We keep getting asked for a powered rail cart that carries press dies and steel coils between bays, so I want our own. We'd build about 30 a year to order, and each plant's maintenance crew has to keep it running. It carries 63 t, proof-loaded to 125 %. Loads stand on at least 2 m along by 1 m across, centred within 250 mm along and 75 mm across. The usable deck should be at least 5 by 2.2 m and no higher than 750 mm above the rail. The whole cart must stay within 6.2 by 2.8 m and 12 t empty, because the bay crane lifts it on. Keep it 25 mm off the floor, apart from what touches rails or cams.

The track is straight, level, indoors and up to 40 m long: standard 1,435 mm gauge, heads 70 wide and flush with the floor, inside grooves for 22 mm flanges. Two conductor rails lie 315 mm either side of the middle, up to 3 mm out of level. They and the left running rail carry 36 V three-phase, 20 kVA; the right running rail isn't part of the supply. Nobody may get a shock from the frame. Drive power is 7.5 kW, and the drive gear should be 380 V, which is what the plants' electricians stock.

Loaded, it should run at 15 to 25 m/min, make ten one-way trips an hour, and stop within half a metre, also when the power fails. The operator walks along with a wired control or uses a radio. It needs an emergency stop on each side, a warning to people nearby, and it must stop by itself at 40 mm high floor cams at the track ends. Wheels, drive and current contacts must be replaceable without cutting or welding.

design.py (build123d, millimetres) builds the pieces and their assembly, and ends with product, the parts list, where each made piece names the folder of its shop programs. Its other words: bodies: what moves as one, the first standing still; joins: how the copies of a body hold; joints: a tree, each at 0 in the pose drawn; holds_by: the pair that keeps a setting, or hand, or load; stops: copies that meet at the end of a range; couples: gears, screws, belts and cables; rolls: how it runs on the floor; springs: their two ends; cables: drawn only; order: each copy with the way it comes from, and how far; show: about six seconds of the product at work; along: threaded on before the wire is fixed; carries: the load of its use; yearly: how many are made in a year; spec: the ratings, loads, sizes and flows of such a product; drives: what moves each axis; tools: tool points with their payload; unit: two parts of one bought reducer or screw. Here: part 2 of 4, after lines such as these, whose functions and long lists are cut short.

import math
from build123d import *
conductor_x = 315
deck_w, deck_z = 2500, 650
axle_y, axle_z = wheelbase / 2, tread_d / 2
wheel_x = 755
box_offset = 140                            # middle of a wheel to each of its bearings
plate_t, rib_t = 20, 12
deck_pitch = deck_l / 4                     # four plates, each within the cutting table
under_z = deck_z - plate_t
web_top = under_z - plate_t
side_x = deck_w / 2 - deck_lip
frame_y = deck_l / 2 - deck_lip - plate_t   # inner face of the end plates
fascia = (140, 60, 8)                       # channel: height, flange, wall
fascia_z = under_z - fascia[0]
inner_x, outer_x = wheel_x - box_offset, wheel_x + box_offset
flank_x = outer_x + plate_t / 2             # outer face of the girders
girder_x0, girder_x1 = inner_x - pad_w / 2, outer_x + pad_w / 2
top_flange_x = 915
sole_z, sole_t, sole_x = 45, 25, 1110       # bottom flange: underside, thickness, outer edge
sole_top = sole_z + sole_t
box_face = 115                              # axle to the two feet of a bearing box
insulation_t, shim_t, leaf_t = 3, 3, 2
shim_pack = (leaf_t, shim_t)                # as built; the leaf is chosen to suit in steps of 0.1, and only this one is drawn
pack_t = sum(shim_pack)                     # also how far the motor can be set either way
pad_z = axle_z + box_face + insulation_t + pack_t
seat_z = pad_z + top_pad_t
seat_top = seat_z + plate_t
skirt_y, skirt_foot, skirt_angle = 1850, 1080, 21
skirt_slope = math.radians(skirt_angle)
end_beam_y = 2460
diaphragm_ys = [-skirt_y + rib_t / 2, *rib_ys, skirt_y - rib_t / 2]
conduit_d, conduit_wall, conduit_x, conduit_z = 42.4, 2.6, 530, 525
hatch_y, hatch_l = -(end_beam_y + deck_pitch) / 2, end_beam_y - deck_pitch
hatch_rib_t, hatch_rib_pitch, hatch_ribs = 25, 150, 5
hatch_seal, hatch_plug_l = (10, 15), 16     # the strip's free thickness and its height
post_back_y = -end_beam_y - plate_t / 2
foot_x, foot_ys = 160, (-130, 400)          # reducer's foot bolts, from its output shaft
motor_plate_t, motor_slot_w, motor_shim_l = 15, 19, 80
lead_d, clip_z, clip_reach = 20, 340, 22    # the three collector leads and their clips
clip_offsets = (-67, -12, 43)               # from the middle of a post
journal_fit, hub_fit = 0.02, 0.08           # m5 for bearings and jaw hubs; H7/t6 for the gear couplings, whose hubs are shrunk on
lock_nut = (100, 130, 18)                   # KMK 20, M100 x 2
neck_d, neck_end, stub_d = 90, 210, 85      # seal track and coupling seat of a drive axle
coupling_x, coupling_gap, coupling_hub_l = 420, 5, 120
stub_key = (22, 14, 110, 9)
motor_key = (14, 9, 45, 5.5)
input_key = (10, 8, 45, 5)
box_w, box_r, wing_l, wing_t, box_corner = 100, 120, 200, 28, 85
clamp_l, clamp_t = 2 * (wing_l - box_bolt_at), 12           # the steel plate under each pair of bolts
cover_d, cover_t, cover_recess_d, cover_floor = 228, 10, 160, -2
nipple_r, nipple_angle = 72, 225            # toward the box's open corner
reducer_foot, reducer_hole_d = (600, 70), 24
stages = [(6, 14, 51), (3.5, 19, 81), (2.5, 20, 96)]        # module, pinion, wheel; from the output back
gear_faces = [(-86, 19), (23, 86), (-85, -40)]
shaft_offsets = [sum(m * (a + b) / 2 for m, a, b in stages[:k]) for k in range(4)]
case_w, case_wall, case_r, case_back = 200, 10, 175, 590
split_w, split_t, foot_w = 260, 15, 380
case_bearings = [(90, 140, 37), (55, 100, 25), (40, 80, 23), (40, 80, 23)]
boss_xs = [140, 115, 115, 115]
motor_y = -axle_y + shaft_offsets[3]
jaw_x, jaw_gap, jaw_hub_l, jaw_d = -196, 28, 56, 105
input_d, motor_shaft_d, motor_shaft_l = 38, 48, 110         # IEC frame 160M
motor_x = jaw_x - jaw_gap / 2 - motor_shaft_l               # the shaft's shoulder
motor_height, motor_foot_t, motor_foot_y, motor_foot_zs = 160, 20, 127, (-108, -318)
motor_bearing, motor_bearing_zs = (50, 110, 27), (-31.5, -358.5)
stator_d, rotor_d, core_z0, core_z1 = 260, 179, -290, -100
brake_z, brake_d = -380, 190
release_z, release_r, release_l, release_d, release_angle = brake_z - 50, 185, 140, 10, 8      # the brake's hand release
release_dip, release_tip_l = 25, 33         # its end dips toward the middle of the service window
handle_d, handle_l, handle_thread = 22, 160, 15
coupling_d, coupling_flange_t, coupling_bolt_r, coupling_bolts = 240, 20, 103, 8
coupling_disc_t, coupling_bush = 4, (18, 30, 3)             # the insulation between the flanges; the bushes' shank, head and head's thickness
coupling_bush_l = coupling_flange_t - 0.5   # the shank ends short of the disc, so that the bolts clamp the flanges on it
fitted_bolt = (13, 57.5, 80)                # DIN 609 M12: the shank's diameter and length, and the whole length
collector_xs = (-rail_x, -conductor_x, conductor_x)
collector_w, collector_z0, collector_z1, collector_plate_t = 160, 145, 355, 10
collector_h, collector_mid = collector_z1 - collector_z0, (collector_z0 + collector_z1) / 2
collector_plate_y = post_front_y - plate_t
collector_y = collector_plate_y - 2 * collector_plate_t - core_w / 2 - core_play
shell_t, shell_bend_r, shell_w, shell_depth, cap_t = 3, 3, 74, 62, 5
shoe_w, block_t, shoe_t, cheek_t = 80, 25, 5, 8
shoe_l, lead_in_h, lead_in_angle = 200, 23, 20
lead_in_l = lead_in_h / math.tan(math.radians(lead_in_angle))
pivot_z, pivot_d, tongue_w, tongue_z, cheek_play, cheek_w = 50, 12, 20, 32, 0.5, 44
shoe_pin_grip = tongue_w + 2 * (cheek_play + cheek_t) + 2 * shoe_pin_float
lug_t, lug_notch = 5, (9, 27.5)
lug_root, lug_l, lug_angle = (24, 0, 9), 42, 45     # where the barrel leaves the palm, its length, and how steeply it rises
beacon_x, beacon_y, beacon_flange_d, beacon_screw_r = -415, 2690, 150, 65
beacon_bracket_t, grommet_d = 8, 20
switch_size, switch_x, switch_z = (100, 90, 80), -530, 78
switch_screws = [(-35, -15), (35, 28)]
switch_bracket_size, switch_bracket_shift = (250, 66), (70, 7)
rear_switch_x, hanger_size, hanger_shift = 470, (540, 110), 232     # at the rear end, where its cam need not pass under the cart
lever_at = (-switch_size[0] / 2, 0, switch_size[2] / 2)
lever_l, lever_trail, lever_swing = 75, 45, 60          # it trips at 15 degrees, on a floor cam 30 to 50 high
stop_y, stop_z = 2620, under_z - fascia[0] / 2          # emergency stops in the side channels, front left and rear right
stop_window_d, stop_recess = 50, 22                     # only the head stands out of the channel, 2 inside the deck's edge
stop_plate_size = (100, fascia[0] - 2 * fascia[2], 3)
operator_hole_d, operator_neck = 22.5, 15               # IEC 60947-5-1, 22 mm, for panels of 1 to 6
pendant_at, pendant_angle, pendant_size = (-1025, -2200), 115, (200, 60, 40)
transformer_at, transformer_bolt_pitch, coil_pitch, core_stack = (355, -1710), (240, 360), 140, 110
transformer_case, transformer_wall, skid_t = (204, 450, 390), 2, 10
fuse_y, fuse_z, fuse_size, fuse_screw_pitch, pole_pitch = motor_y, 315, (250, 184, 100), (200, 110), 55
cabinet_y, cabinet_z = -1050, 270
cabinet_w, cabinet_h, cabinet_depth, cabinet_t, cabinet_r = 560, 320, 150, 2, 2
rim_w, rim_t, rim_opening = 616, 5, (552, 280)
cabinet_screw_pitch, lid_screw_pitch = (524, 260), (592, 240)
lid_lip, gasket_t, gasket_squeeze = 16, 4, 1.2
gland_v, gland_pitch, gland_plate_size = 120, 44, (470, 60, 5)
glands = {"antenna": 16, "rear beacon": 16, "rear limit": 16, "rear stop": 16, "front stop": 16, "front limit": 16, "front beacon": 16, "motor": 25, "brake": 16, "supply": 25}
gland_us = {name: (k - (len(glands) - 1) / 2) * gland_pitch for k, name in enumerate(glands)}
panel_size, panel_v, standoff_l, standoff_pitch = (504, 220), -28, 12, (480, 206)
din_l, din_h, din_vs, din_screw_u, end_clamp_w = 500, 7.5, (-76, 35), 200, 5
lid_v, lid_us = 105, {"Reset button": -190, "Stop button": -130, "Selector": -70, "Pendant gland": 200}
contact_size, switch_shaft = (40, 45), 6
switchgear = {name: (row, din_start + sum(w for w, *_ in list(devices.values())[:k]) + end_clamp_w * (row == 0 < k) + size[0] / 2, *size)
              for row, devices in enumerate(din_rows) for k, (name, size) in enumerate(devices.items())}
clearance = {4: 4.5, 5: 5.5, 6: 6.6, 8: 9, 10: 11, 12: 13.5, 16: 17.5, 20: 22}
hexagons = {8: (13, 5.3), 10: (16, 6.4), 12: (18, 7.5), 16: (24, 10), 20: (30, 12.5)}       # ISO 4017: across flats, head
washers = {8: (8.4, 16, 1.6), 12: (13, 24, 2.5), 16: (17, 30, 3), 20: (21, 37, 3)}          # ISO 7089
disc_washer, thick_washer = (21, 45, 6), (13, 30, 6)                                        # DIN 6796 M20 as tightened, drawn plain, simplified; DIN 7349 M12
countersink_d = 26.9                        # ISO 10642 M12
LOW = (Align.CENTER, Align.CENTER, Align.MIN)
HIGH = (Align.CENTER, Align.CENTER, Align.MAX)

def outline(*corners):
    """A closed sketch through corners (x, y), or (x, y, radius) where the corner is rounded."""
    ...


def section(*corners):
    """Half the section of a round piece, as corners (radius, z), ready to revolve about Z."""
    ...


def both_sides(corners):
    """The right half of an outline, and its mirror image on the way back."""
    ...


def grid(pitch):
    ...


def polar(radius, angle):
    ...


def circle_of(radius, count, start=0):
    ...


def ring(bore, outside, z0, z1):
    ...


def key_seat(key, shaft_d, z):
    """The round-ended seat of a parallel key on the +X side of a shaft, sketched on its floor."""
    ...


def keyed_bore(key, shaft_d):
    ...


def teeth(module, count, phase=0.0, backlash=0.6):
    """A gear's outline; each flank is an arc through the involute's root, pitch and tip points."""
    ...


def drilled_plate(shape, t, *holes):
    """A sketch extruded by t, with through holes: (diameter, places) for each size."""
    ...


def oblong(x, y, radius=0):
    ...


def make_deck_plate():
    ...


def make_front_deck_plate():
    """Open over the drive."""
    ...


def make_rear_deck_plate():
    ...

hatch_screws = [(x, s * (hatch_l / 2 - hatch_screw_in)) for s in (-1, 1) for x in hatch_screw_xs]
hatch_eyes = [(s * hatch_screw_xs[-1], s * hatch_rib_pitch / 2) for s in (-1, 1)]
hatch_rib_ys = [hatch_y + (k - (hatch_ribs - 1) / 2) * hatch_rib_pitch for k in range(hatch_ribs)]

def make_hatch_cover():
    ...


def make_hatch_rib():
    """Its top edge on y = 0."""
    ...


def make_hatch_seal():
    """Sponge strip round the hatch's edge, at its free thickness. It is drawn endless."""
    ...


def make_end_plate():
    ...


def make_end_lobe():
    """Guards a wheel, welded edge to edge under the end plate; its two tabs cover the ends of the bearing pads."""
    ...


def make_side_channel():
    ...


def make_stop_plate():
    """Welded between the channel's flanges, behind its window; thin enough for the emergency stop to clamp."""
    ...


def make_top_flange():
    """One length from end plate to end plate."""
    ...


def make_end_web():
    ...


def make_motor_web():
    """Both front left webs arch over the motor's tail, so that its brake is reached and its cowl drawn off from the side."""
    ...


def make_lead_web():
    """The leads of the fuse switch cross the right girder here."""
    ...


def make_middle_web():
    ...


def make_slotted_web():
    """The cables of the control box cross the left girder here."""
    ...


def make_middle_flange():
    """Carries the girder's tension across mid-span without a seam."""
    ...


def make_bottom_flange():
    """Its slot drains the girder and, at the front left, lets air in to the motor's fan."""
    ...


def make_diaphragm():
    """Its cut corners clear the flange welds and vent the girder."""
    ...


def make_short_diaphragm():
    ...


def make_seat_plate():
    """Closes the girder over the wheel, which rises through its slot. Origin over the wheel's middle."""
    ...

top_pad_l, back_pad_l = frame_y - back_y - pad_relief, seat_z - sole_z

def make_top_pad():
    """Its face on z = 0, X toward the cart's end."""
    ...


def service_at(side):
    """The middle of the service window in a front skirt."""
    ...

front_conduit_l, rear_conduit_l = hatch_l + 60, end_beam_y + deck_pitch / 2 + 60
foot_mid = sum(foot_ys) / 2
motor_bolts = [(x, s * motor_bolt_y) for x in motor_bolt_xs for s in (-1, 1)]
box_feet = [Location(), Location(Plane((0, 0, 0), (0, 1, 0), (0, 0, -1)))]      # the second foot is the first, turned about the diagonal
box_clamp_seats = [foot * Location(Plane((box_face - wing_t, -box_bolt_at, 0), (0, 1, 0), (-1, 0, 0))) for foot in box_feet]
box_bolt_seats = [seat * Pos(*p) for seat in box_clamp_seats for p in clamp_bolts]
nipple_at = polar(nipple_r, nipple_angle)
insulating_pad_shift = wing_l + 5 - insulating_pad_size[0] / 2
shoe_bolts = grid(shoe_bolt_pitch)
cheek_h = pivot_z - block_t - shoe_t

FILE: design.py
def make_shoe_plate():
    """Notched at one corner, so that the cable's lug lies on the bare brass block."""
    x, y, (notch_x, notch_y) = shoe_w / 2, shoe_l / 2, lug_notch
    shape = outline((-x, -y, 5), (x, -y, 5), (x, notch_y, 3), (notch_x, notch_y, 3), (notch_x, y, 3), (-x, y, 5))
    return drilled_plate(shape, shoe_t, (clearance[8], shoe_bolts[:3]))


def make_shoe_cheek():
    top = cheek_h + 17
    return drilled_plate(outline(*both_sides([(cheek_w / 2, 0), (15, top, 12)])), cheek_t, (pivot_d, [(0, cheek_h)]))


shoe_pin_d, shoe_pin_head, shoe_pin_groove, shoe_pin_l = pivot_d - 0.08, (18, 4), (9, 1.3), shoe_pin_grip + 5


def make_shoe_pin():
    r, groove = shoe_pin_d / 2, shoe_pin_groove[0] / 2
    with BuildPart() as part:
        revolve(section((0, -shoe_pin_head[1]), (shoe_pin_head[0] / 2, -shoe_pin_head[1]), (shoe_pin_head[0] / 2, 0), (r, 0), (r, shoe_pin_grip), (groove, shoe_pin_grip),
                        (groove, shoe_pin_grip + shoe_pin_groove[1]), (r, shoe_pin_grip + shoe_pin_groove[1]), (r, shoe_pin_l - 1), (r - 1, shoe_pin_l), (0, shoe_pin_l)), Axis.Z)
    return part.part


def make_contact_block():
    """Dropped to the stop in a break of the rail, it meets the next rail end with a lead-in: the nose stays 11 over the rail head, and 3 when rocked fully down.
    It is changed when worn by 8, with 15 of lead-in and 4 of travel left, and its brass bolts still 4 off the rail."""
    half = shoe_l / 2
    with BuildPart() as part:
        extrude(Plane.YZ * outline(*both_sides([(half - lead_in_l, 0), (half, lead_in_h), (half, block_t)])), shoe_w / 2, both=True)
        with Locations(*shoe_bolts[:3]):
            Hole(8 / 2)    # M8
        with Locations(shoe_bolts[3]):
            Hole(10 / 2)    # M10
    return part.part


# ================================================================ brackets and control box
beacon_screws = circle_of(beacon_screw_r, 3, 90)
fuse_screws = grid(fuse_screw_pitch)
switch_bracket_holes = [(x - switch_bracket_shift[0], y - switch_bracket_shift[1]) for x, y in switch_screws]
hanger_holes = [(y - hanger_shift, -x) for x, y in switch_screws]
cabinet_rail_size = (40, rib_t, cabinet_h)
cabinet_rail_holes = [(s * cabinet_screw_pitch[1] / 2, 0) for s in (-1, 1)]


def make_beacon_bracket():
    side = 2 * (frame_y - beacon_y)
    return drilled_plate(oblong(side, side, 3), beacon_bracket_t, (6, beacon_screws), (grommet_d, [(0, 0)]))    # M6, and the cable's hole


def make_switch_bracket():
    return drilled_plate(oblong(*switch_bracket_size, 5), rib_t, (6, switch_bracket_holes))    # M6


def make_switch_hanger():
    return drilled_plate(oblong(*hanger_size), rib_t, (6, hanger_holes))    # M6


def make_fuse_plate():
    return drilled_plate(oblong(fuse_size[0] + 20, fuse_size[1] - 14, 5), rib_t, (8, fuse_screws))    # M8


def make_cabinet_rail():
    return drilled_plate(oblong(cabinet_rail_size[2], cabinet_rail_size[0]), rib_t, (8, cabinet_rail_holes))    # M8


def tray(half, depth, t, r):
    """The section of a bent U, its floor on y = 0."""
    return outline(*both_sides([(half, 0, r + t), (half, depth), (half - t, depth), (half - t, t, r)]))


bend_zone, wall_depth = cabinet_t + cabinet_r, cabinet_depth - rim_t
standoffs = [(x, y + panel_v) for x, y in grid(standoff_pitch)]
gland_slot = (gland_plate_size[0] - 30, gland_plate_size[1] - 14)
earth_stud_at = (-250, 102)
cabinet_holes = [(clearance[8], grid(cabinet_screw_pitch)), (7.1, standoffs), (6, [earth_stud_at])]
lid_screws = [*grid(lid_screw_pitch), *[(0, s * (cabinet_h + rim_opening[1]) / 4) for s in (-1, 1)]]


def make_control_box():
    """Back, roof and floor in one; its back on z = 0. Ends, rim and gland plate are seal-welded on all round."""
    with BuildPart() as part:
        extrude(Plane.YZ * tray(cabinet_h / 2, wall_depth, cabinet_t, cabinet_r), cabinet_w / 2 - cabinet_t, both=True)
        with BuildSketch():
            with Locations((0, gland_v)):
                SlotOverall(*gland_slot)
        extrude(amount=cabinet_t, mode=Mode.SUBTRACT)
        for d, places in cabinet_holes:
            with Locations(*places):
                Hole(d / 2)
    return part.part


def make_box_end():
    with BuildPart() as part:
        extrude(outline(*both_sides([(cabinet_h / 2, 0, bend_zone), (cabinet_h / 2, wall_depth)])), cabinet_t)
    return part.part


def rim_outline():
    with BuildSketch() as sketch:
        RectangleRounded(rim_w, cabinet_h, 3)
        RectangleRounded(*rim_opening, 5, mode=Mode.SUBTRACT)
    return sketch.sketch


def make_box_rim():
    """The flat seat of the lid's gasket."""
    return drilled_plate(rim_outline(), rim_t, (6, lid_screws))    # M6


def make_box_gasket():
    """Closed-cell foam, glued in the lid; drawn at its free thickness."""
    return drilled_plate(rim_outline(), gasket_t, (clearance[6], lid_screws))


def make_gland_plate():
    return drilled_plate(oblong(*gland_plate_size[:2], 5), gland_plate_size[2], *[(d, [(gland_us[name], 0)]) for name, d in glands.items()])    # M16 and M25 x 1.5


lid_half = cabinet_h / 2 + cabinet_t + 2
lid_at = {**{name: (u, lid_v) for name, u in lid_us.items()}, "Main switch": (switchgear["Main switch"][1], din_vs[1])}
lid_holes = [(20.5 if name == "Pendant gland" else operator_hole_d, (u, -v)) for name, (u, v) in lid_at.items()]    # M20 gland
lid_holes += [(6, (earth_stud_at[0], -earth_stud_at[1])), *[(clearance[6], p) for p in lid_screws]]


def make_box_lid():
    """Its outer face on z = 0."""
    with BuildPart() as part:
        extrude(Plane.YZ * tray(lid_half, lid_lip, cabinet_t, cabinet_r), rim_w / 2, both=True)
        for d, place in lid_holes:
            with Locations(place):
                Hole(d / 2)
    return part.part


panel_top = standoff_l + cabinet_t
lid_top = cabinet_depth + gasket_t - gasket_squeeze + cabinet_t
din_screws = [(s * din_screw_u, v - panel_v) for v in din_vs for s in (-1, 1)]


def make_panel():
    return drilled_plate(oblong(*panel_size, 3), cabinet_t, (clearance[5], grid(standoff_pitch)), (5.4, din_screws))    # for M4 clinch nuts


# ================================================================ bought: fasteners, bearings, seals, keys
def shank(d, length):
    return [(0, -length), (d / 2 - 0.6, -length), (d / 2, 0.6 - length), (d / 2, 0)]


def make_bolt(d, length):
    with BuildPart() as part:
        with BuildSketch():
            RegularPolygon(hexagons[d][0] / 2, 6, major_radius=False)
        extrude(amount=hexagons[d][1])
        revolve(section(*shank(d, length), (0, 0)), Axis.Z)
    return part.part


def make_fitted_bolt():
    d, plain, length = fitted_bolt
    with BuildPart() as part:
        add(make_bolt(12, length))
        revolve(section((0, 0), (d / 2, 0), (d / 2, 1 - plain), (12 / 2, -plain), (0, -plain)), Axis.Z)
    return part.part


def make_hatch_plug():
    with BuildPart() as part:
        revolve(section(*shank(16, hatch_plug_l), (0, 0)), Axis.Z)
        with BuildSketch():
            RegularPolygon(4, 6, major_radius=False)
        extrude(amount=-6.2, mode=Mode.SUBTRACT)
    return part.part


def make_cap_screw(d, length):
    head, key = {6: (10, 5), 8: (13, 6)}[d]
    with BuildPart() as part:
        revolve(section(*shank(d, length), (head / 2, 0), (head / 2, d), (0, d)), Axis.Z)
        with BuildSketch(Plane.XY.offset(d)):
            RegularPolygon(key / 2, 6, major_radius=False)
        extrude(amount=-0.55 * d, mode=Mode.SUBTRACT)
    return part.part


def make_countersunk_screw(length):
    with BuildPart() as part:
        revolve(section(*shank(12, length)[:-1], (6, 6 - countersink_d / 2), (countersink_d / 2, 0), (0, 0)), Axis.Z)
        with BuildSketch():
            RegularPolygon(4, 6, major_radius=False)
        extrude(amount=-5.3, mode=Mode.SUBTRACT)
    return part.part


def make_pan_screw(d, length):
    head, high = {4: (8, 3.1), 4.8: (9.1, 4), 5: (9.5, 3.7), 6: (12, 4.6)}[d]
    with BuildPart() as part:
        revolve(section(*shank(d, length), (head / 2, 0), (head / 2, 0.45 * high), (0.3 * head, high), (0, high)), Axis.Z)
        with Locations((0, 0, high)):
            Box(d, d / 5, high / 2, align=HIGH, mode=Mode.SUBTRACT)
            Box(d / 5, d, high / 2, align=HIGH, mode=Mode.SUBTRACT)
    return part.part


def make_nut(d, flats, high, collar=0):
    with BuildPart() as part:
        with BuildSketch():
            RegularPolygon(flats / 2, 6, major_radius=False)
        extrude(amount=high)
        if collar:
            Cylinder(flats / 2 - 0.5, high + collar, align=LOW)
        Hole(d / 2)
    return part.part


def make_sleeve(bore, outside, length):
    """Washers, standoffs and other plain rings."""
    with BuildPart() as part:
        revolve(ring(bore, outside, 0, length), Axis.Z)
    return part.part


def make_rail_nut():
    """A self-clinching M4 nut."""
    with BuildPart() as part:
        revolve(section((2, -0.9), (2.7, -0.9), (2.7, 0), (3.95, 0), (3.95, 2), (2, 2)), Axis.Z)
    return part.part


def make_pin(d, length):
    with BuildPart() as part:
        Cylinder(d / 2, length, align=LOW)
        chamfer(part.edges().filter_by(GeomType.CIRCLE), d / 10)
    return part.part


def make_e_clip():
    with BuildPart() as part:
        revolve(ring(shoe_pin_groove[0], 18.5, 0, 1.1), Axis.Z)
        Box(10, 7.6, 4, align=(Align.MIN, Align.CENTER, Align.CENTER), mode=Mode.SUBTRACT)
    return part.part


def make_key(key):
    """Its floor on x = 0, its length along Z."""
    with BuildPart() as part:
        extrude(key_seat(key, 2 * key[3], 0), key[1])
    return part.part


def raceway(bearing):
    bore, outside, _ = bearing
    return outside / 2 - (outside - bore) / 11


def make_outer_ring(bearing):
    """The outer ring of a self-aligning bearing: its raceway is a sphere."""
    with BuildPart() as part:
        Cylinder(bearing[1] / 2, bearing[2])
        Sphere(raceway(bearing), mode=Mode.SUBTRACT)
    return part.part


def make_inner_ring(bearing):
    """The inner ring with its two rows of rollers, each row one ring."""
    bore, outside, width = bearing
    rib, half = bore / 2 + (outside - bore) / 8, width / 2
    with BuildPart() as part:
        revolve(section((bore / 2, -half), (rib, -half), (rib, 2 - half), (outside / 2, 2 - half), (outside / 2, -1.5), (rib, -1.5),
                        (rib, 1.5), (outside / 2, 1.5), (outside / 2, half - 2), (rib, half - 2), (rib, half), (bore / 2, half)), Axis.Z)
        Sphere(raceway(bearing) - 0.05, mode=Mode.INTERSECT)
    return part.part


def make_ball_ring(inner):
    """A ring of the motor's ball bearings; the inner one carries the balls as one ring."""
    bore, outside, width = motor_bearing
    track = (bore + outside) / 4
    with BuildPart() as part:
        revolve(ring(*((bore, 2 * track - 12) if inner else (2 * track + 12, outside)), -width / 2, width / 2), Axis.Z)
        Torus(track, 9.45 if inner else 9.5, mode=Mode.ADD if inner else Mode.SUBTRACT)
    return part.part


def make_lip_seal(seal):
    shaft, bore, width = seal[0] / 2, seal[1] / 2, seal[2]
    with BuildPart() as part:
        revolve(section((shaft + 1, 0), (bore, 0), (bore, width), (bore - 2.5, width), (bore - 2.5, 2.5), (shaft + 4, 2.5), (shaft + 4, width - 2), (shaft + 1, width - 2), (shaft, width - 4)), Axis.Z)
    return part.part


def make_lock_nut():
    bore, outside, width = lock_nut
    with BuildPart() as part:
        revolve(section((bore / 2, 0), (60, 0), (outside / 2, 3), (outside / 2, width), (bore / 2, width)), Axis.Z)
        with PolarLocations(outside / 2, 4):
            Box(8, 10, 2 * width, mode=Mode.SUBTRACT)
    return part.part


def make_grease_nipple():
    with BuildPart() as part:
        revolve(section(*shank(8, 6), (4, 3), (2.2, 5), (2.2, 7), (3.2, 8.5), (2, 11), (0, 11)), Axis.Z)
        with BuildSketch():
            RegularPolygon(4.5, 6, major_radius=False)
        extrude(amount=3)
    return part.part


def make_angled_nipple():
    """Its head points along X."""
    with BuildPart() as part:
        revolve(section(*shank(8, 6), (4, 15), (0, 15)), Axis.Z)
        with BuildSketch():
            RegularPolygon(4.5, 6, major_radius=False)
        extrude(amount=5)
        revolve(Pos(0, 0, 11) * outline((0, 0), (0, 2.2), (10, 2.2), (11.5, 3.2), (14, 2), (14, 0)), Axis((0, 0, 11), (1, 0, 0)))
    return part.part


# ================================================================ bought: couplings
coupling_bolt_places = circle_of(coupling_bolt_r, coupling_bolts, 180 / coupling_bolts)
coupling_teeth, coupling_teeth_z = (3.5, 40), (45, 70)
flange_face, flange_back = coupling_disc_t / 2, coupling_disc_t / 2 + coupling_flange_t


def make_coupling_hub():
    with BuildPart() as part:
        with Locations((0, 0, coupling_gap)):
            Cylinder(60, coupling_hub_l, align=LOW)
        extrude(Pos(0, 0, coupling_teeth_z[0]) * teeth(*coupling_teeth), coupling_teeth_z[1] - coupling_teeth_z[0], dir=(0, 0, 1))
        extrude(keyed_bore(stub_key, stub_d), coupling_gap + coupling_hub_l, mode=Mode.SUBTRACT)
    return part.part


def make_coupling_sleeve():
    with BuildPart() as part:
        revolve(section((76, flange_face), (coupling_d / 2, flange_face), (coupling_d / 2, flange_back), (85, flange_back), (85, 88), (80, 93), (60.2, 93), (60.2, 40), (76, 40)), Axis.Z)
        extrude(Pos(0, 0, 30) * teeth(*coupling_teeth, backlash=0.5), coupling_teeth_z[1] - 29, dir=(0, 0, 1), mode=Mode.SUBTRACT)
        with Locations(*coupling_bolt_places):
            Hole(coupling_bush[0] / 2)    # reamed with its mate
    return part.part


def make_coupling_disc():
    """Parts the two flanges, the shaft ends and their grease, so that no current passes from one running rail to the other."""
    with BuildPart() as part:
        Cylinder(coupling_d / 2 + 2, coupling_disc_t)
        with Locations(*coupling_bolt_places):
            Hole(fitted_bolt[0] / 2)
    return part.part


def make_coupling_bush():
    """Insulates a fitted bolt from its flange; its head on z = 0. The torque of a start presses it with 15 MPa."""
    bore, (shank_d, head_d, head_t) = fitted_bolt[0] / 2, coupling_bush
    with BuildPart() as part:
        revolve(section((bore, -coupling_bush_l), (shank_d / 2 - 0.5, -coupling_bush_l), (shank_d / 2, 0.5 - coupling_bush_l), (shank_d / 2, 0), (head_d / 2, 0),
                        (head_d / 2, head_t), (bore, head_t)), Axis.Z)
    return part.part


def jaw_sectors(start, count, inner_r):
    """Sectors of 22.5 degrees: the jaws of a hub, or the lobes of the spider between them."""
    with BuildSketch() as sketch:
        for k in range(count):
            middle = start + 360 * k / count
            Polygon((0, 0), polar(jaw_d, middle - 11.25), polar(jaw_d, middle + 11.25), align=None)
        Circle(jaw_d / 2, mode=Mode.INTERSECT)
        Circle(inner_r, mode=Mode.SUBTRACT)
    return sketch.sketch


def make_jaw_hub(key, bore, start):
    """Origin in the middle of the spider."""
    with BuildPart() as part:
        with Locations((0, 0, jaw_gap / 2)):
            Cylinder(jaw_d / 2, jaw_hub_l, align=LOW)
        extrude(Pos(0, 0, jaw_gap / 2) * jaw_sectors(start, 4, 33), 4 - jaw_gap)
        extrude(keyed_bore(key, bore), jaw_gap + jaw_hub_l, mode=Mode.SUBTRACT)
    return part.part


def make_spider():
    with BuildPart() as part:
        with BuildSketch():
            Circle(32.5)
            add(jaw_sectors(22.5, 8, 30))
            Circle(25.5, mode=Mode.SUBTRACT)
        extrude(amount=jaw_gap / 2, both=True)
    return part.part


# ================================================================ bought: reducer. Z along the shafts, X toward the motor, Y up
split_bolts = [(x, z) for x in (-case_r - 14, case_back + 14) for z in (-70, 70)]


def case_profile(wall=0):
    return outline((wall - case_r, -1), (case_back - wall, -1), (case_back - wall, 80 - wall, 40 - wall), (420, 135 - wall, 300), (120, case_r - wall, 300), (wall - case_r, case_r - wall, case_r - 5 - wall))


def boss_rib(k, reach, y):
    """The section of a rib that runs from both bosses of shaft k to a half-width reach at height y."""
    boss = math.copysign(case_bearings[k][1] / 2 + 24, y)
    return Plane.ZY.offset(-shaft_offsets[k]) * outline(*both_sides([(boss_xs[k], 0), (boss_xs[k], boss), (reach, y)]))


def half_case():
    """What both halves of the case have: wall, split flange, and bearing bosses with their ribs."""
    with BuildPart() as part:
        extrude(case_profile(), case_w / 2, both=True)
        with Locations(((case_back - case_r) / 2, 0)):
            Box(case_back + case_r + 56, split_t, split_w - 30, align=(Align.CENTER, Align.MIN, Align.CENTER))
        for offset, bearing, boss in zip(shaft_offsets, case_bearings, boss_xs):
            with Locations((offset, 0)):
                Cylinder(bearing[1] / 2 + 24, 2 * boss)
        for k in (0, 1):
            extrude(boss_rib(k, case_w / 2, case_r - 20), 8, both=True)
        split(bisect_by=Plane.XZ, keep=Keep.BOTTOM)
        extrude(case_profile(case_wall), case_w / 2 - case_wall, both=True, mode=Mode.SUBTRACT)
        for offset, bearing in zip(shaft_offsets, case_bearings):
            with Locations((offset, 0)):
                Hole(bearing[1] / 2)
    return part.part


def make_upper_case():
    with BuildPart() as part:
        add(half_case())
        with BuildSketch():    # centre rib with its lifting eye
            add(outline((-case_r - 18, split_t), (-case_r + 2, split_t), (-case_r + 2, 20), (-120, 122), (-20, case_r - 4), (70, case_r - 4), (25, case_r + 95, 30), (-45, case_r + 8), (-case_r - 18, 130, 90)))
            with Locations((20, case_r + 30)):
                Circle(14, mode=Mode.SUBTRACT)
            add(case_profile(case_wall / 2), mode=Mode.SUBTRACT)
        extrude(amount=9, both=True)
        with Locations(Plane((270, 152, 0), (0, 0, 1), (2, 15, 0))):    # inspection lid and breather
            Box(130, 170, 10, align=LOW)
            Cylinder(14, 28, align=LOW)
        with BuildSketch(Plane.XZ.offset(-split_t)):    # heads of the split bolts
            with Locations(*split_bolts):
                RegularPolygon(9, 6, major_radius=False)
        extrude(amount=-7.5)
    return part.part


def make_lower_case():
    with BuildPart() as part:
        add(mirror(half_case(), Plane.XZ, mode=Mode.PRIVATE))
        with BuildPart(mode=Mode.ADD):
            with Locations((foot_mid, -case_r)):
                Box(reducer_foot[0], wing_t, foot_w, align=(Align.CENTER, Align.MIN, Align.CENTER))
                Box(reducer_foot[0], 110, case_w, align=(Align.CENTER, Align.MIN, Align.CENTER))
            for k in (0, 1):    # ribs that flare out to the foot
                extrude(boss_rib(k, foot_w / 2 - 10, wing_t - case_r), 8, both=True)
            with BuildSketch():    # lifting hook, and the centre rib that runs down from it
                add(outline((-case_r - 26, -split_t), (-case_r - 26, -75, 10), (-case_r - 8, -75), (-case_r - 8, -50), (-case_r + 2, -80), (-case_r + 2, -126), (-case_r + 30, -126),
                            (-case_r + 30, -split_t)))
            extrude(amount=9, both=True)
            with Locations(Plane((foot_mid - reducer_foot[0] / 2, 30 - case_r, 0), z_dir=(-1, 0, 0))):    # drain plug
                Cylinder(14, 12, align=LOW)
            extrude(mirror(case_profile(case_wall), Plane.XZ, mode=Mode.PRIVATE), case_w / 2 - case_wall, both=True, mode=Mode.SUBTRACT)
            for offset, bearing in zip(shaft_offsets, case_bearings):
                with Locations((offset, 0)):
                    Cylinder(bearing[1] / 2, foot_w, mode=Mode.SUBTRACT)
        with BuildSketch(Plane.XZ.offset(split_t)):    # nuts and ends of the split bolts
            with Locations(*split_bolts):
                RegularPolygon(9, 6, major_radius=False)
        extrude(amount=10.8)
        with Locations(*[Plane((x, -split_t, z), z_dir=(0, -1, 0)) for x, z in split_bolts]):
            Cylinder(6, 16, align=LOW)
        with Locations(*[Plane((y, wing_t - case_r, s * foot_x), z_dir=(0, 1, 0)) for y in foot_ys for s in (-1, 1)]):
            Cylinder(reducer_hole_d / 2, wing_t, align=HIGH, mode=Mode.SUBTRACT)
    return part.part


def make_case_cover(k, shaft_d=0):
    """The cover of shaft k, with its bolt heads; where a shaft leaves, its seal is part of it."""
    r, spigot = case_bearings[k][1] / 2, boss_xs[k] - case_w / 2 + case_wall - case_bearings[k][2]
    with BuildPart() as part:
        Cylinder(r + 24, 6, align=LOW)
        if spigot:
            revolve(ring(2 * r - 12, 2 * r, -spigot, 0), Axis.Z)
        with BuildSketch(Plane.XY.offset(6)):
            with PolarLocations(r + 14, 6, 30):
                RegularPolygon(6.5, 6, major_radius=False)
        extrude(amount=4)
        if shaft_d:
            Hole(shaft_d / 2 + 0.1)
    return part.part


def bearing_x(k):
    return case_w / 2 - case_wall + case_bearings[k][2] / 2


def make_gear_shaft(k):
    """Shaft k from the output, with its wheel and its pinion. The helical teeth are drawn straight."""
    journal, inside, end = case_bearings[k][0] / 2, case_w / 2 - case_wall, bearing_x(k) + case_bearings[k][2] / 2 - 1
    with BuildPart() as part:
        Cylinder(journal, 2 * end)
        if k < 3:
            module, _, count = stages[k]
            z0, z1 = gear_faces[k]
            extrude(Pos(0, 0, z0 + 2) * teeth(module, count), z1 - z0 - 4, dir=(0, 0, 1))
            for face, way in ((z0 + 2, 1), (z1 - 2, -1)):
                revolve(ring(2 * journal + 50, module * (count - 10), face, face + way * (z1 - z0) / 4), Axis.Z, mode=Mode.SUBTRACT)
        if k > 0:
            module, count, _ = stages[k - 1]
            z0, z1 = gear_faces[k - 1]
            extrude(Pos(0, 0, z0) * teeth(module, count, 180 + 180 / count), z1 - z0, dir=(0, 0, 1))
        for way in (-1, 1):
            revolve(ring(journal, 2 * journal + 6, way * (inside - 4), way * inside), Axis.Z)
        if k == 0:
            Cylinder(journal, 2 * (coupling_x - coupling_gap - coupling_hub_l))
            Cylinder((stub_d + hub_fit) / 2, 2 * (coupling_x - coupling_gap))
            for way in (-1, 1):
                extrude(key_seat(stub_key, stub_d, way * output_key_x), stub_key[1], mode=Mode.SUBTRACT)
        if k == 3:
            Cylinder(journal, -jaw_x - jaw_gap / 2 - jaw_hub_l, align=HIGH)
            Cylinder((input_d + journal_fit) / 2, -jaw_x - jaw_gap / 2, align=HIGH)
            extrude(key_seat(input_key, input_d, jaw_x + jaw_key_at), input_key[1], mode=Mode.SUBTRACT)
    return part.part


output_key_x = coupling_x - coupling_gap - coupling_hub_l / 2
jaw_key_at = (jaw_gap + jaw_hub_l) / 2


# ================================================================ bought: brake motor. Origin at the shaft's shoulder, Y up
terminal_box = (140, 80, 140)
terminal_box_at = (0, 180, -130)


def make_motor_frame():
    """Finned barrel, both end shields, feet and terminal box."""
    bore, (front, rear), half = motor_bearing[1] / 2, motor_bearing_zs, motor_bearing[2] / 2
    with BuildPart() as part:
        with BuildSketch(Plane.XY.offset(-50)):
            with PolarLocations(146, 21, -30, 240, endpoint=True):
                Rectangle(20, 5)
        extrude(amount=-280)
        with Locations(*[(s * 122, -motor_height, sum(motor_foot_zs) / 2) for s in (-1, 1)]):
            Box(76, motor_foot_t, 270, align=(Align.CENTER, Align.MIN, Align.CENTER))
        with Locations(*[(s * 92, -motor_height, sum(motor_foot_zs) / 2) for s in (-1, 1)]):
            Box(16, 80, 270, align=(Align.CENTER, Align.MIN, Align.CENTER))
        with Locations(terminal_box_at):
            Box(*terminal_box)
            with Locations((0, -terminal_box[1] / 2)):
                Box(90, 20, 90)
        revolve(section((0, -6), (70, -6), (80, -22), (140, -32, 10), (140, brake_z + 20, 10), (110, brake_z), (0, brake_z)), Axis.Z)
        revolve(section((0, -6), (26, -6), (26, front + half), (bore, front + half), (bore, front - half), (stator_d / 2, front - half), (stator_d / 2, rear + half), (bore, rear + half),
                        (bore, rear - half), (26, rear - half), (26, brake_z), (0, brake_z)), Axis.Z, mode=Mode.SUBTRACT)
        with Locations(*[Plane((s * motor_foot_y, motor_foot_t - motor_height, z), z_dir=(0, 1, 0)) for z in motor_foot_zs for s in (-1, 1)]):
            Cylinder(14.5 / 2, motor_foot_t, align=HIGH, mode=Mode.SUBTRACT)
    return part.part


def make_motor_stator():
    """The laminated core with the end turns of its windings."""
    bore, outside = rotor_d / 2 + 0.5, stator_d / 2
    with BuildPart() as part:
        revolve(section((bore, core_z0), (bore + 6, core_z0), (bore + 6, core_z0 - 45, 12), (outside - 8, core_z0 - 45, 12), (outside - 8, core_z0), (outside, core_z0),
                        (outside, core_z1), (outside - 8, core_z1), (outside - 8, core_z1 + 45, 12), (bore + 6, core_z1 + 45, 12), (bore + 6, core_z1), (bore, core_z1)), Axis.Z)
    return part.part


def make_motor_rotor():
    (front, rear), half, journal, core = motor_bearing_zs, motor_bearing[2] / 2, motor_bearing[0] / 2, rotor_d / 2
    seat = (motor_shaft_d + journal_fit) / 2
    with BuildPart() as part:
        revolve(section((0, motor_shaft_l), (seat, motor_shaft_l), (seat, 0), (journal, 0), (journal, front - half), (30, front - half), (30, core_z1), (62, core_z1),
                        (62, core_z1 + 18), (core - 3, core_z1 + 18), (core, core_z1), (core, core_z0), (core - 3, core_z0 - 18), (62, core_z0 - 18), (62, core_z0), (30, core_z0),
                        (30, rear + half), (journal, rear + half), (journal, brake_z - 2), (20, brake_z - 2), (20, brake_z - 112), (0, brake_z - 112)), Axis.Z)
        extrude(key_seat(motor_key, motor_shaft_d, jaw_x - jaw_key_at - motor_x), motor_key[1], mode=Mode.SUBTRACT)
    return part.part


brake_spline, brake_bolt_places = (3, 20), circle_of(85, 4, 45)
release_pins = [Plane((s * (brake_d / 2 - 10), 0, 0), z_dir=(s, 0, 0)) for s in (-1, 1)]


def make_brake_hub():
    with BuildPart() as part:
        extrude(Pos(0, 0, brake_z - 2) * teeth(*brake_spline), 20, dir=(0, 0, -1))
        Hole(20, -2 * brake_z)
    return part.part


def make_brake_disc():
    with BuildPart() as part:
        revolve(ring(40, 152, brake_z - 12.2, brake_z - 0.2), Axis.Z)
        extrude(Pos(0, 0, brake_z) * teeth(*brake_spline, backlash=0.5), 14, dir=(0, 0, -1), mode=Mode.SUBTRACT)
    return part.part


def make_pressure_plate():
    """Drawn released, against the coil body."""
    with BuildPart() as part:
        revolve(ring(72, brake_d, brake_z - 24.4, brake_z - 12.4), Axis.Z)
        with Locations(*brake_bolt_places):
            Hole(6.2, -2 * brake_z)
    return part.part


def make_brake_coil():
    """The magnet body with its potted coil and springs, on four spacer bolts."""
    with BuildPart() as part:
        revolve(ring(50, brake_d, brake_z - 70, brake_z - 24.4), Axis.Z)
        revolve(ring(96, 140, brake_z - 26, brake_z - 24.4), Axis.Z, mode=Mode.SUBTRACT)
        with Locations(*[(x, y, brake_z) for x, y in brake_bolt_places]):
            Cylinder(6, 76, align=HIGH)
        with Locations((0, 0, release_z)):
            with Locations(*release_pins):
                Cylinder(release_d / 2 + 0.05, 20, align=LOW, mode=Mode.SUBTRACT)
    return part.part


release_way = Vector(0, -math.sin(math.radians(release_dip)), -math.cos(math.radians(release_dip)))
release_tip = Vector(0, release_r, -release_l) + release_way * release_tip_l
handle_seat = Plane(release_tip - release_way * handle_thread, (1, 0, 0), release_way)


def make_brake_lever():
    """The hand release: a yoke on two pins, origin between them. Held down with about 115 N, it draws the pressure plate back against the brake's springs.
    It has no latch: let go, it springs back and the brake sets. Its pull rods and their return springs lie in the magnet body and are not drawn."""
    with BuildPart() as part:
        revolve(ring(brake_d + 10, brake_d + 22, -6, 6), Axis.Z)
        with Locations((0, -12)):
            Box(2 * brake_d, brake_d, 12, align=(Align.CENTER, Align.MAX, Align.CENTER), mode=Mode.SUBTRACT)
        with Locations(*release_pins):
            Cylinder(release_d / 2, 18, align=LOW)
        with BuildLine(Plane.YZ) as rod:
            FilletPolyline((brake_d / 2 + 8, 0), (release_r, 0), (release_r, -release_l), (release_tip.Y, release_tip.Z), radius=15)
        with BuildSketch(Plane(rod.line @ 0, z_dir=(0, 1, 0))):
            Circle(release_d / 2)
        sweep()
    return part.part


def make_brake_handle():
    """Screws on the lever outside the girder, and comes off to let the cowl or the motor out."""
    with BuildPart() as part:
        revolve(section((0, handle_thread + 3), (release_d / 2, handle_thread + 3), (release_d / 2, 0), (8, 0), (handle_d / 2, 30), (handle_d / 2, handle_l, 6), (0, handle_l)), Axis.Z)
    return part.part


def make_fan():
    with BuildPart() as part:
        revolve(section((20, brake_z - 80), (125, brake_z - 80), (125, brake_z - 83), (32, brake_z - 83), (32, brake_z - 112), (20, brake_z - 112)), Axis.Z)
        with BuildSketch(Plane.XY.offset(brake_z - 83)):
            with PolarLocations(85, 9):
                Rectangle(78, 3)
        extrude(amount=-32)
    return part.part


brake_lead_z = brake_z - 32


def make_fan_cowl():
    """Its open slot lets it slide off past the hand release and the brake's lead."""
    with BuildPart() as part:
        revolve(section((156, -322), (158, -322), (158, brake_z - 135, 30), (0, brake_z - 135), (0, brake_z - 133), (156, brake_z - 133, 28)), Axis.Z)
        with Locations(*[(s * 122, -motor_height, 0) for s in (-1, 1)]):
            Box(80, 84, 2 * 350, align=(Align.CENTER, Align.MIN, Align.CENTER), mode=Mode.SUBTRACT)
        with BuildSketch(Plane.XY.offset(brake_z - 135)):
            with PolarLocations(80, 24):
                SlotOverall(80, 8)
        extrude(amount=2, mode=Mode.SUBTRACT)
        with Locations((0, 157, release_z - 30)):
            Box(release_d + 1, 10, 150, align=LOW, mode=Mode.SUBTRACT)
    return part.part


# ================================================================ bought: electrics
transformer_terminals, core_h = (120, 340, 50), 320      # the terminal board on top of the core
transformer_floor, transformer_top = skid_t + transformer_wall, skid_t + transformer_case[2]
core_mid, terminal_z = transformer_floor + core_h / 2, transformer_floor + core_h + transformer_terminals[2] / 2
lead_ys = [fuse_y + k * pole_pitch for k in (-1, 0, 1)]
supply_y, bond_stud = -1620, (-1770, 150)               # the 400 V cable's gland; the earth stud's y and height

def make_transformer_core():
    """Three-limb core with its clamps and terminal board."""
    with BuildPart() as part:
        with BuildSketch(Plane.YZ):
            with Locations((0, core_mid)):
                Rectangle(2 * coil_pitch + 70, core_h)
                with GridLocations(coil_pitch, 1, 2, 1):
                    Rectangle(coil_pitch - 70, 180, mode=Mode.SUBTRACT)
        extrude(amount=core_stack / 2, both=True)
        with Locations(*[(0, 0, core_mid + s * 125) for s in (-1, 1)]):
            Box(core_stack + 20, 2 * coil_pitch + 90, 50)
        with Locations((0, 0, terminal_z)):
            Box(*transformer_terminals)
    return part.part


def make_transformer_case():
    """Closed all round, on two skids, with a gland for each cable and an earth stud. At the cart's duty it sheds about 150 W and runs 22 K warm."""
    w, length, h = transformer_case
    entries = [(1, y, lead_d) for y in lead_ys] + [(-1, supply_y, 16)]
    with BuildPart() as part:
        extrude(Pos(0, 0, skid_t) * oblong(w, length, 8), h)
        extrude(Pos(0, 0, transformer_floor) * oblong(w - 2 * transformer_wall, length - 2 * transformer_wall, 8 - transformer_wall), h, mode=Mode.SUBTRACT)
        with Locations(*[(0, s * transformer_bolt_pitch[1] / 2) for s in (-1, 1)]):
            Box(transformer_bolt_pitch[0] + 40, 50, skid_t, align=LOW)
        with Locations(*grid(transformer_bolt_pitch)):
            Hole(clearance[12] / 2)
        for side, y, d in entries:
            with Locations(Plane((side * w / 2, y - transformer_at[1], terminal_z), z_dir=(side, 0, 0))):
                Cylinder(d / 2 + 8, 25, align=LOW)
                Cylinder(d / 2 + 0.25, 50, mode=Mode.SUBTRACT)
        with Locations(Plane((-w / 2, bond_stud[0] - transformer_at[1], bond_stud[1]), z_dir=(-1, 0, 0))):
            Cylinder(4, 24, align=LOW)
    return part.part


def make_transformer_lid():
    """Gasketed and screwed down at its corners; it is opened only with the fuse switch locked off. Its underside on z = 0."""
    w, length, _ = transformer_case
    with BuildPart() as part:
        extrude(Pos(0, 0, -15) * oblong(w + 2 * transformer_wall + 1, length + 2 * transformer_wall + 1, 10), 15 + transformer_wall)
        extrude(oblong(w + 1, length + 1, 8), -15, mode=Mode.SUBTRACT)
        with BuildSketch(Plane.XY.offset(transformer_wall)):
            with Locations(*grid((w - 24, length - 24))):
                RegularPolygon(5, 6, major_radius=False)
        extrude(amount=4)
    return part.part


def make_transformer_coil():
    with BuildPart() as part:
        with BuildSketch():
            RectangleRounded(core_stack + 66, coil_pitch - 4, 30)
            Rectangle(core_stack, 70, mode=Mode.SUBTRACT)
        extrude(amount=88, both=True)
    return part.part


def make_fuse_switch():
    with BuildPart() as part:
        Box(*fuse_size[:2], 70, align=LOW)
        with GridLocations(1, pole_pitch, 1, 3):
            Box(170, pole_pitch - 6, fuse_size[2], align=LOW)
        with Locations(*[(x, y, 70) for x, y in fuse_screws]):
            CounterBoreHole(clearance[8] / 2, 8, 60)
    return part.part


lug_barrel = Plane(lug_root, z_dir=(math.cos(math.radians(lug_angle)), 0, math.sin(math.radians(lug_angle))))


def make_cable_lug():
    """Origin at its stud hole; the barrel rises toward +X and leads the cable up, away from the floor."""
    with BuildPart() as part:
        with BuildSketch():
            with Locations((10, 0)):
                SlotOverall(46, 25)
        extrude(amount=lug_t)
        with Locations(lug_barrel):
            Cylinder(12, lug_l, align=LOW)
        Hole(10.5 / 2)
    return part.part


def make_earth_lug():
    with BuildPart() as part:
        Cylinder(7.5, 1, align=LOW)
        with Locations((7, 0, 3)):
            Cylinder(3, 14, rotation=(0, 90, 0), align=LOW)
        with Locations((9, 0, 0)):
            Box(8, 5, 1, align=LOW)
        Hole(8.4 / 2)
    return part.part


clip_centre = lead_d / 2 + 3


def make_cable_clip():
    """A rubber-lined P-clip: origin at its screw, the cable along Y."""
    with BuildPart() as part:
        with BuildSketch(Plane.XZ):
            with Locations((clip_reach, clip_centre)):
                Circle(clip_centre)
            add(outline((-8, 0), (clip_reach, 0), (clip_reach, 2), (-8, 2)))
            with Locations((clip_reach, clip_centre)):
                Circle(lead_d / 2, mode=Mode.SUBTRACT)
        extrude(amount=7.5, both=True)
        Hole(clearance[6] / 2)
    return part.part


def make_grommet():
    """Its collar on z = 0, its shank toward -Z."""
    with BuildPart() as part:
        revolve(section((4, -7), (grommet_d / 2, -7), (grommet_d / 2, 0), (13, 0), (13, 3), (4, 3)), Axis.Z)
    return part.part


def make_beacon_base():
    """Hangs from z = 0."""
    with BuildPart() as part:
        revolve(section((0, 0), (beacon_flange_d / 2, 0), (beacon_flange_d / 2, -4), (46, -4), (50, -50), (0, -50)), Axis.Z)
        with Locations(*beacon_screws):
            Hole(clearance[6] / 2)
    return part.part


def make_beacon_lamp():
    with BuildPart() as part:
        revolve(section((0, -50), (46, -50), (42, -122, 34), (0, -122)), Axis.Z)
    return part.part


def make_limit_switch():
    """Its back on z = 0, Y up; the lever's shaft leaves toward -X."""
    w, h, depth = switch_size
    with BuildPart() as part:
        with Locations((0, 8)):
            Box(w, h - 16, depth, align=LOW)
        fillet(part.edges(), 9)
        with Locations((0, 10, depth / 2)):
            Box(w + 4, 5, depth)
        with Locations(*[Plane((s * w / 2, 10, depth - 12), z_dir=(0, 1, 0)) for s in (-1, 1)]):    # the lid's lugs and screws
            Cylinder(6, 14)
            Cylinder(3.5, 20)
        with Locations((5, -h / 2, depth / 2)):
            Box(w - 30, 20, depth - 20, align=(Align.CENTER, Align.MIN, Align.CENTER))
        with Locations(*[(x, y, depth) for x, y in switch_screws]):
            CounterBoreHole(clearance[6] / 2, 6, depth - 10)
        with Locations(Plane(lever_at, z_dir=(1, 0, 0))):
            Cylinder(6.05, 20, align=LOW, mode=Mode.SUBTRACT)
    return part.part


def make_switch_lever():
    """Its shaft along Z, the arm toward -Y, with its roller."""
    with BuildPart() as part:
        revolve(section((0, -20), (6, -20), (6, 3), (13, 3), (13, 24), (0, 24)), Axis.Z)
        extrude(Pos(0, 0, 16) * outline(*both_sides([(6, -lever_l - 2), (9, 0)])), 6)
        with Locations((0, -lever_l, 14)):
            Cylinder(11, 14, align=LOW)
    return part.part


pendant_buttons = [-65, -35, -5, 25]
pendant_stop_x = 65


def make_pendant():
    """Its cable leaves toward +X."""
    with BuildPart() as part:
        Box(*pendant_size, align=LOW)
        chamfer(part.edges(), 7)
        with Locations(*[(x, 0, pendant_size[2] / 2) for x in pendant_buttons]):
            Box(14, pendant_size[1] + 4, pendant_size[2] - 16)
        extrude(Pos(0, 0, pendant_size[2] / 2) * oblong(pendant_size[0] + 3, pendant_size[1] + 6, 10), 1.5, both=True)    # the rims of its two shells
        with Locations(Plane((pendant_size[0] / 2, 0, pendant_size[2] / 2), z_dir=(1, 0, 0))):
            Cone(13, 8, 30, align=LOW)
    return part.part


def make_pendant_button():
    with BuildPart() as part:
        Cylinder(10, 3, align=LOW)
    return part.part


def make_pendant_stop():
    with BuildPart() as part:
        revolve(section((0, 0), (8, 0), (8, 4), (15, 4), (15, 9), (8, 14), (0, 14)), Axis.Z)
    return part.part


def make_antenna():
    with BuildPart() as part:
        revolve(section(*shank(16, 24), (12, 0), (12, 12), (8, 18), (6, 68, 4), (0, 68)), Axis.Z)
    return part.part


def make_gland(d):
    with BuildPart() as part:
        revolve(section(*shank(d, 10), (d / 2 + 3, 0), (d / 2 + 3, 22), (d / 2, 27), (0, 27)), Axis.Z)
        with BuildSketch():
            RegularPolygon(d / 2 + 3, 6, major_radius=False)
        extrude(amount=5)
        Hole({16: 8.5, 20: 12.5, 25: 16.5}[d] / 2)
    return part.part


def make_edge_guard(slot):
    """A rubber channel that lines a slot in a web, whose first face is z = 0. The strip is drawn endless."""
    (length, width), lip, wall = slot, 6, 3
    with BuildPart() as part:
        for z, height, grow in ((-2, 2, 2 * lip), (0, plate_t, 0), (plate_t, 2, 2 * lip)):
            with BuildSketch(Plane.XY.offset(z)):
                SlotOverall(length + grow, width + grow)
                SlotOverall(length - 2 * wall, width - 2 * wall, mode=Mode.SUBTRACT)
            extrude(amount=height)
    return part.part


def make_conduit_bush():
    """Its collar on z = 0, its shank toward -Z."""
    bore = conduit_d / 2 - conduit_wall
    with BuildPart() as part:
        revolve(section((16, -14), (bore - 0.6, -14), (bore, -12), (bore, 0), (conduit_d / 2, 0), (conduit_d / 2, 4), (16, 4, 3)), Axis.Z)
    return part.part


def make_din_rail():
    """EN 60715 TH 35-7.5."""
    with BuildPart() as part:
        extrude(Plane.YZ * outline(*both_sides([(13.5, 0), (13.5, din_h - 1), (17.5, din_h - 1), (17.5, din_h), (12.5, din_h), (12.5, 1)])), din_l / 2, both=True)
        with Locations(*[(s * din_screw_u, 0) for s in (-1, 1)]):
            Hole(clearance[4] / 2)
    return part.part


def din_section(h, depth, shoulder):
    """A housing's section, with two catches that snap on the DIN rail, whose top is z = 0."""
    return Plane.YZ * outline(*both_sides([(17.5, 0), (17.5, -1), (16.9, -1), (17.9, -4), (19, -4), (19, 6), (20.5, 6), (20.5, -4), (h / 2, -4), (h / 2, shoulder), (h / 4, shoulder), (h / 4, depth)]))


def make_switchgear(name):
    """Its terminals lie on the shoulders at both ends."""
    _, _, w, h, depth = switchgear[name]
    with BuildPart() as part:
        extrude(din_section(h, depth, depth - 15), w / 2, both=True)
        with Locations((0, 0, depth - 15)):
            with GridLocations(14, 0.75 * h, int(w // 14), 2):
                Hole(3, 5)
    return part.part


def make_main_switch():
    """Its square shaft reaches into the handle on the lid."""
    with BuildPart() as part:
        add(make_switchgear("Main switch"))
        Box(switch_shaft, switch_shaft, lid_top - 5 - panel_top - din_h, align=LOW)
    return part.part


def make_end_clamp():
    with BuildPart() as part:
        extrude(din_section(46, 30, 20), end_clamp_w / 2, both=True)
    return part.part


def make_operator(head_d, head_h):
    """The head of a 22 mm button or switch; its threaded neck points to -Z."""
    with BuildPart() as part:
        revolve(section(*shank(22, operator_neck), (15, 0), (15, 6), (10, 6), (10, head_h - 8), (head_d / 2, head_h - 8), (head_d / 2, head_h, 4), (0, head_h)), Axis.Z)
    return part.part


def make_main_switch_knob():
    """It takes the switch's shaft, and lets go of it, and so frees the lid, only when it is off."""
    with BuildPart() as part:
        add(make_operator(56, 28))
        with Locations((0, 0, -2)):
            Box(switch_shaft + 0.4, switch_shaft + 0.4, operator_neck, align=HIGH, mode=Mode.SUBTRACT)
    return part.part


def make_switch_body():
    """The contacts behind an operator, hanging from z = 0."""
    with BuildPart() as part:
        Box(contact_size[0], *contact_size, align=HIGH)
        Hole(11, operator_neck)
    return part.part


# ================================================================ places
X, Y, Z = Vector(1, 0, 0), Vector(0, 1, 0), Vector(0, 0, 1)
SIDES = ENDS = (-1, 1)
CORNERS = [(side, end) for end in ENDS for side in SIDES]       # front left, front right, rear left, rear right


def place(origin, x_dir, z_dir):
    return Location(Plane(origin, x_dir, z_dir))


def across(y, t, side=1, x=0, z=0):
    """A plate across the cart, centred on y; its X points to that side, its Y up."""
    return place((x, y + side * t / 2, z), X * side, Y * -side)


def along(x, t, end=1):
    """A plate along the cart, centred on x; its X points to that end, its Y up."""
    return place((x - end * t / 2, 0, 0), Y * end, X * end)


def level(z, t, side, end, x=0, y=0):
    """A level plate with its underside at z, turned over as the corner needs."""
    return place((x, y, z + t * (side != end)), X * side, Z * (side * end))


def on_shaft(x, y, way=1):
    """Z along a shaft at axle height, X toward the rear."""
    return place((x, y, axle_z), Y, X * way)


def skirt_place(side, end):
    return place((side * skirt_foot, end * skirt_y / 2, sole_top), Y * -side, (-side * math.cos(skirt_slope), 0, math.sin(skirt_slope)))


def box_place(side, end, way):
    """One foot up, the other toward the cart's middle; way 1 is the outer box."""
    return place((side * (wheel_x + way * box_offset), end * axle_y, axle_z), Z if side * way == end else Y * -end, X * (side * way))


def packed(seats, t):
    """The places of the shims of thickness t in the pack on each seat."""
    return [p * Pos(0, 0, sum(shim_pack[:k])) for k, own in enumerate(shim_pack) if own == t for p in seats]


flip = Rot(180, 0, 0)
wheel_places = [on_shaft(side * wheel_x, end * axle_y, side) for side, end in CORNERS]
BOXES = [(side, end, way) for side, end in CORNERS for way in (-1, 1)]
box_places = [box_place(*box) for box in BOXES]
cover_places = [p * Pos(0, 0, box_w / 2) for p in box_places]
sealed = [k for k, (side, end, way) in enumerate(BOXES) if end < 0 and way < 0]     # the boxes that a drive axle leaves
reducer_place, motor_place = on_shaft(0, -axle_y), on_shaft(motor_x, motor_y)
shaft_places = [reducer_place * Pos(offset, 0) for offset in shaft_offsets]
foot_seats = [Pos(s * foot_x, y - axle_y, axle_z - case_r + wing_t) for s in SIDES for y in foot_ys]
clamp_seats = [p * seat for p in box_places for seat in box_clamp_seats]
bush_seats = [p * seat for p in box_places for seat in box_bolt_seats]
clamp_top = insulation_t + clamp_t
bolt_numbers = {name: [n for n, seat in enumerate(bush_seats, 1) if (Plane(seat).z_dir.Z < -0.5) == upright] for name, upright in (("Box bolt", True), ("Back bolt", False))}
packing_places = [p * foot * place((box_face, -insulating_pad_shift, 0), Y, X) for p in box_places for foot in box_feet]
box_shim_seats = [p * Pos(0, 0, insulation_t) for p in packing_places]
motor_shim_seats = [Pos(x, motor_y + y, sole_top) for x, y in motor_bolts]
reducer_shim_seats = [place((side * foot_x, foot_mid - axle_y, sole_top), Y * side, Z) for side in SIDES]
nipple_places = [p * Pos(*nipple_at, cover_t) * Rot(0, 0, nipple_angle) for p in cover_places]
half_couplings = [on_shaft(side * coupling_x, -axle_y, side * way) for way in (1, -1) for side in SIDES]     # on the axles, then on the reducer
coupling_seats = [half_couplings[2 + k] * Pos(x, y) for k in (0, 1) for x, y in coupling_bolt_places]
flange_seats = [p * turn * Pos(0, 0, flange_back) for turn in (flip, Location()) for p in coupling_seats]    # in the order of the half couplings
coupling_grip = flange_back + coupling_bush[2] + thick_washer[2]
collector_places = [Pos(x, collector_y) for x in collector_xs]
collector_faces = [across(collector_plate_y, 0, x=x, z=collector_mid) for x in collector_xs]
shell_places = [place((x, collector_plate_y - 2 * collector_plate_t - shell_depth, collector_mid), -X, Y) for x in collector_xs]
cap_places = [Pos(x, collector_plate_y - 2 * collector_plate_t - shell_depth / 2, collector_z1 - cap_t) for x in collector_xs]
pin_places = [p * place((-shoe_pin_grip / 2, 0, pivot_z), Z, X) for p in collector_places]
shoe_top = block_t + shoe_t
lug_places = [p * Pos(*shoe_bolts[3], block_t) for p in collector_places]
block_seats = [p * Pos(x, y, shoe_top) for p in collector_places for x, y in shoe_bolts[:3]]
lug_seats = [p * Pos(0, 0, lug_t) for p in lug_places]
clip_places = [*[place((conductor_x + x, post_back_y, clip_z), X, Y) for x in clip_offsets], place((clip_offsets[1] - conductor_x, post_back_y, clip_z), Z, Y)]
beacon_places = [Pos(beacon_x, end * beacon_y, fascia_z) * Rot(0, 0, 90 + 90 * end) for end in ENDS]
switch_places = [across(post_back_y, 0, 1, switch_x, switch_z), across(rib_t - post_back_y, 0, -1, rear_switch_x, switch_z)]
lever_places = [p * place(lever_at, Z, -X) * Rot(0, 0, -lever_trail) for p in switch_places]
stop_places = [place((side * (side_x - stop_recess), side * stop_y, stop_z), Y, X * side) for side in SIDES]
web_grommet_places = [place((side * (wheel_x + way * (box_offset + plate_t / 2)), side * stop_y, stop_z), Y, X * (side * way)) for side in SIDES for way in (-1, 1)]
service_places = [skirt_place(side, -1) * Pos(*service_at(side)) * flip for side in SIDES]
release_place = motor_place * Pos(0, 0, release_z)
pendant_place = Pos(*pendant_at, deck_z) * Rot(0, 0, pendant_angle)
fuse_place = place((flank_x + rib_t, fuse_y, fuse_z), Z, X)
transformer_place = Pos(*transformer_at, sole_z)
cabinet_place = place((-flank_x - rib_t, cabinet_y, cabinet_z), -Y, -X)
lid_places = {name: cabinet_place * Pos(u, v, lid_top) for name, (u, v) in lid_at.items()}
earth_places = [cabinet_place * Pos(*earth_stud_at), cabinet_place * Pos(*earth_stud_at, lid_top) * flip]     # in the box and in its lid
gear_places = {name: cabinet_place * Pos(u, din_vs[row], panel_top + din_h) for name, (row, u, *_) in switchgear.items()}
row_ends = [(row, end(u + s * (w + end_clamp_w) / 2 for r, u, w, *_ in switchgear.values() if r == row)) for row in (0, 1) for s, end in ((-1, min), (1, max))]
row_ends += [(0, switchgear["Control transformer"][1] + (switchgear["Control transformer"][2] + end_clamp_w) / 2)]     # the heavy transformer is clamped on both sides
conduit_spans = [(hatch_y, front_conduit_l), ((end_beam_y - deck_pitch / 2) / 2, rear_conduit_l)]
conduit_ends = [place((-conduit_x, y + end * length / 2, conduit_z), X, Y * end) for y, length in conduit_spans for end in ENDS]
gland_places = {d: [cabinet_place * Pos(gland_us[name], gland_v) for name in glands if glands[name] == d] for d in (16, 25)}

if __name__ == "__main__":
    def copies(piece, places):
        return [p * piece for p in places]

    def on_both_bosses(k, x):
        return [shaft_places[k] * turn * Pos(0, 0, x) for turn in (flip, Location())]

    small_bearings = [p for k in (2, 3) for p in on_both_bosses(k, bearing_x(k))]
    washer_t = {d: size[2] for d, size in washers.items()}
    motor_plate_top, motor_foot_top = sole_top + pack_t + motor_plate_t, axle_z - motor_height + motor_foot_t
    assembly = Compound(children=[
        # deck
        Pos(0, -1.5 * deck_pitch, under_z) * make_front_deck_plate(),  # Front deck plate-1
        *copies(make_deck_plate(), [Pos(0, end * deck_pitch / 2, under_z) for end in ENDS]),  # Deck plate
        Pos(0, 1.5 * deck_pitch, under_z) * make_rear_deck_plate(),  # Rear deck plate-1
        Pos(0, hatch_y, under_z) * make_hatch_cover(),  # Hatch cover-1
        *copies(make_hatch_rib(), [across(y, hatch_rib_t, z=under_z) for y in hatch_rib_ys]),  # Hatch rib
        Pos(0, hatch_y, under_z + (plate_t - hatch_seal[1]) / 2) * make_hatch_seal(),  # Hatch seal-1
        *copies(make_hatch_plug(), [Pos(x, hatch_y + y, deck_z) for x, y in hatch_eyes]),  # Hatch plug
        *copies(make_countersunk_screw(35), [Pos(x, hatch_y + y, deck_z) for x, y in hatch_screws]),  # Hatch screw
        *copies(make_end_plate(), [across(end * (frame_y + plate_t / 2), plate_t, z=under_z - fascia[0] / 2) for end in ENDS]),  # End plate
        *copies(make_end_lobe(), [across(end * (frame_y + plate_t / 2), plate_t, side) for side, end in CORNERS]),  # End lobe
        *copies(make_side_channel(), [place((side * side_x, side * frame_y, under_z - fascia[0] / 2), Z, Y * -side) for side in SIDES]),  # Side channel
        *copies(make_stop_plate(), [p * Pos(0, 0, -stop_plate_size[2]) for p in stop_places]),  # Stop plate
        # girders
        *copies(make_top_flange(), [place((side * (girder_x0 + top_flange_x) / 2, 0, web_top), Y, Z) for side in SIDES]),  # Top flange
        *copies(make_motor_web(), [along(-x, plate_t, -1) for x in (inner_x, outer_x)]),  # Motor web
        *copies(make_lead_web(), [along(x, plate_t, -1) for x in (inner_x, outer_x)]),  # Lead web
        *copies(make_end_web(), [along(side * (wheel_x + way * box_offset), plate_t, end) for side, end, way in BOXES[4:]]),  # End web
        *copies(make_slotted_web(), [along(-x, plate_t) for x in (inner_x, outer_x)]),  # Slotted web
        *copies(make_middle_web(), [along(x, plate_t) for x in (inner_x, outer_x)]),  # Middle web
        *copies(make_diaphragm(), [across(y, rib_t, x=side * wheel_x, z=sole_top) for side in SIDES for y in diaphragm_ys]),  # Diaphragm
        *copies(make_short_diaphragm(), [across(end * end_beam_y, rib_t, x=side * wheel_x, z=seat_top) for side, end in CORNERS]),  # Short diaphragm
        *copies(make_middle_flange(), [level(sole_z, sole_t, side, side) for side in SIDES]),  # Middle flange
        *copies(make_bottom_flange(), [level(sole_z, sole_t, side, end) for side, end in CORNERS]),  # Bottom flange
        *copies(make_seat_plate(), [level(seat_z, plate_t, end, end, side * wheel_x, end * axle_y) for side, end in CORNERS]),  # Seat plate
        *copies(make_top_pad(), [place((side * (wheel_x + way * box_offset), end * (frame_y - top_pad_l / 2), pad_z), Y * end, Z) for side, end, way in BOXES]),  # Top pad
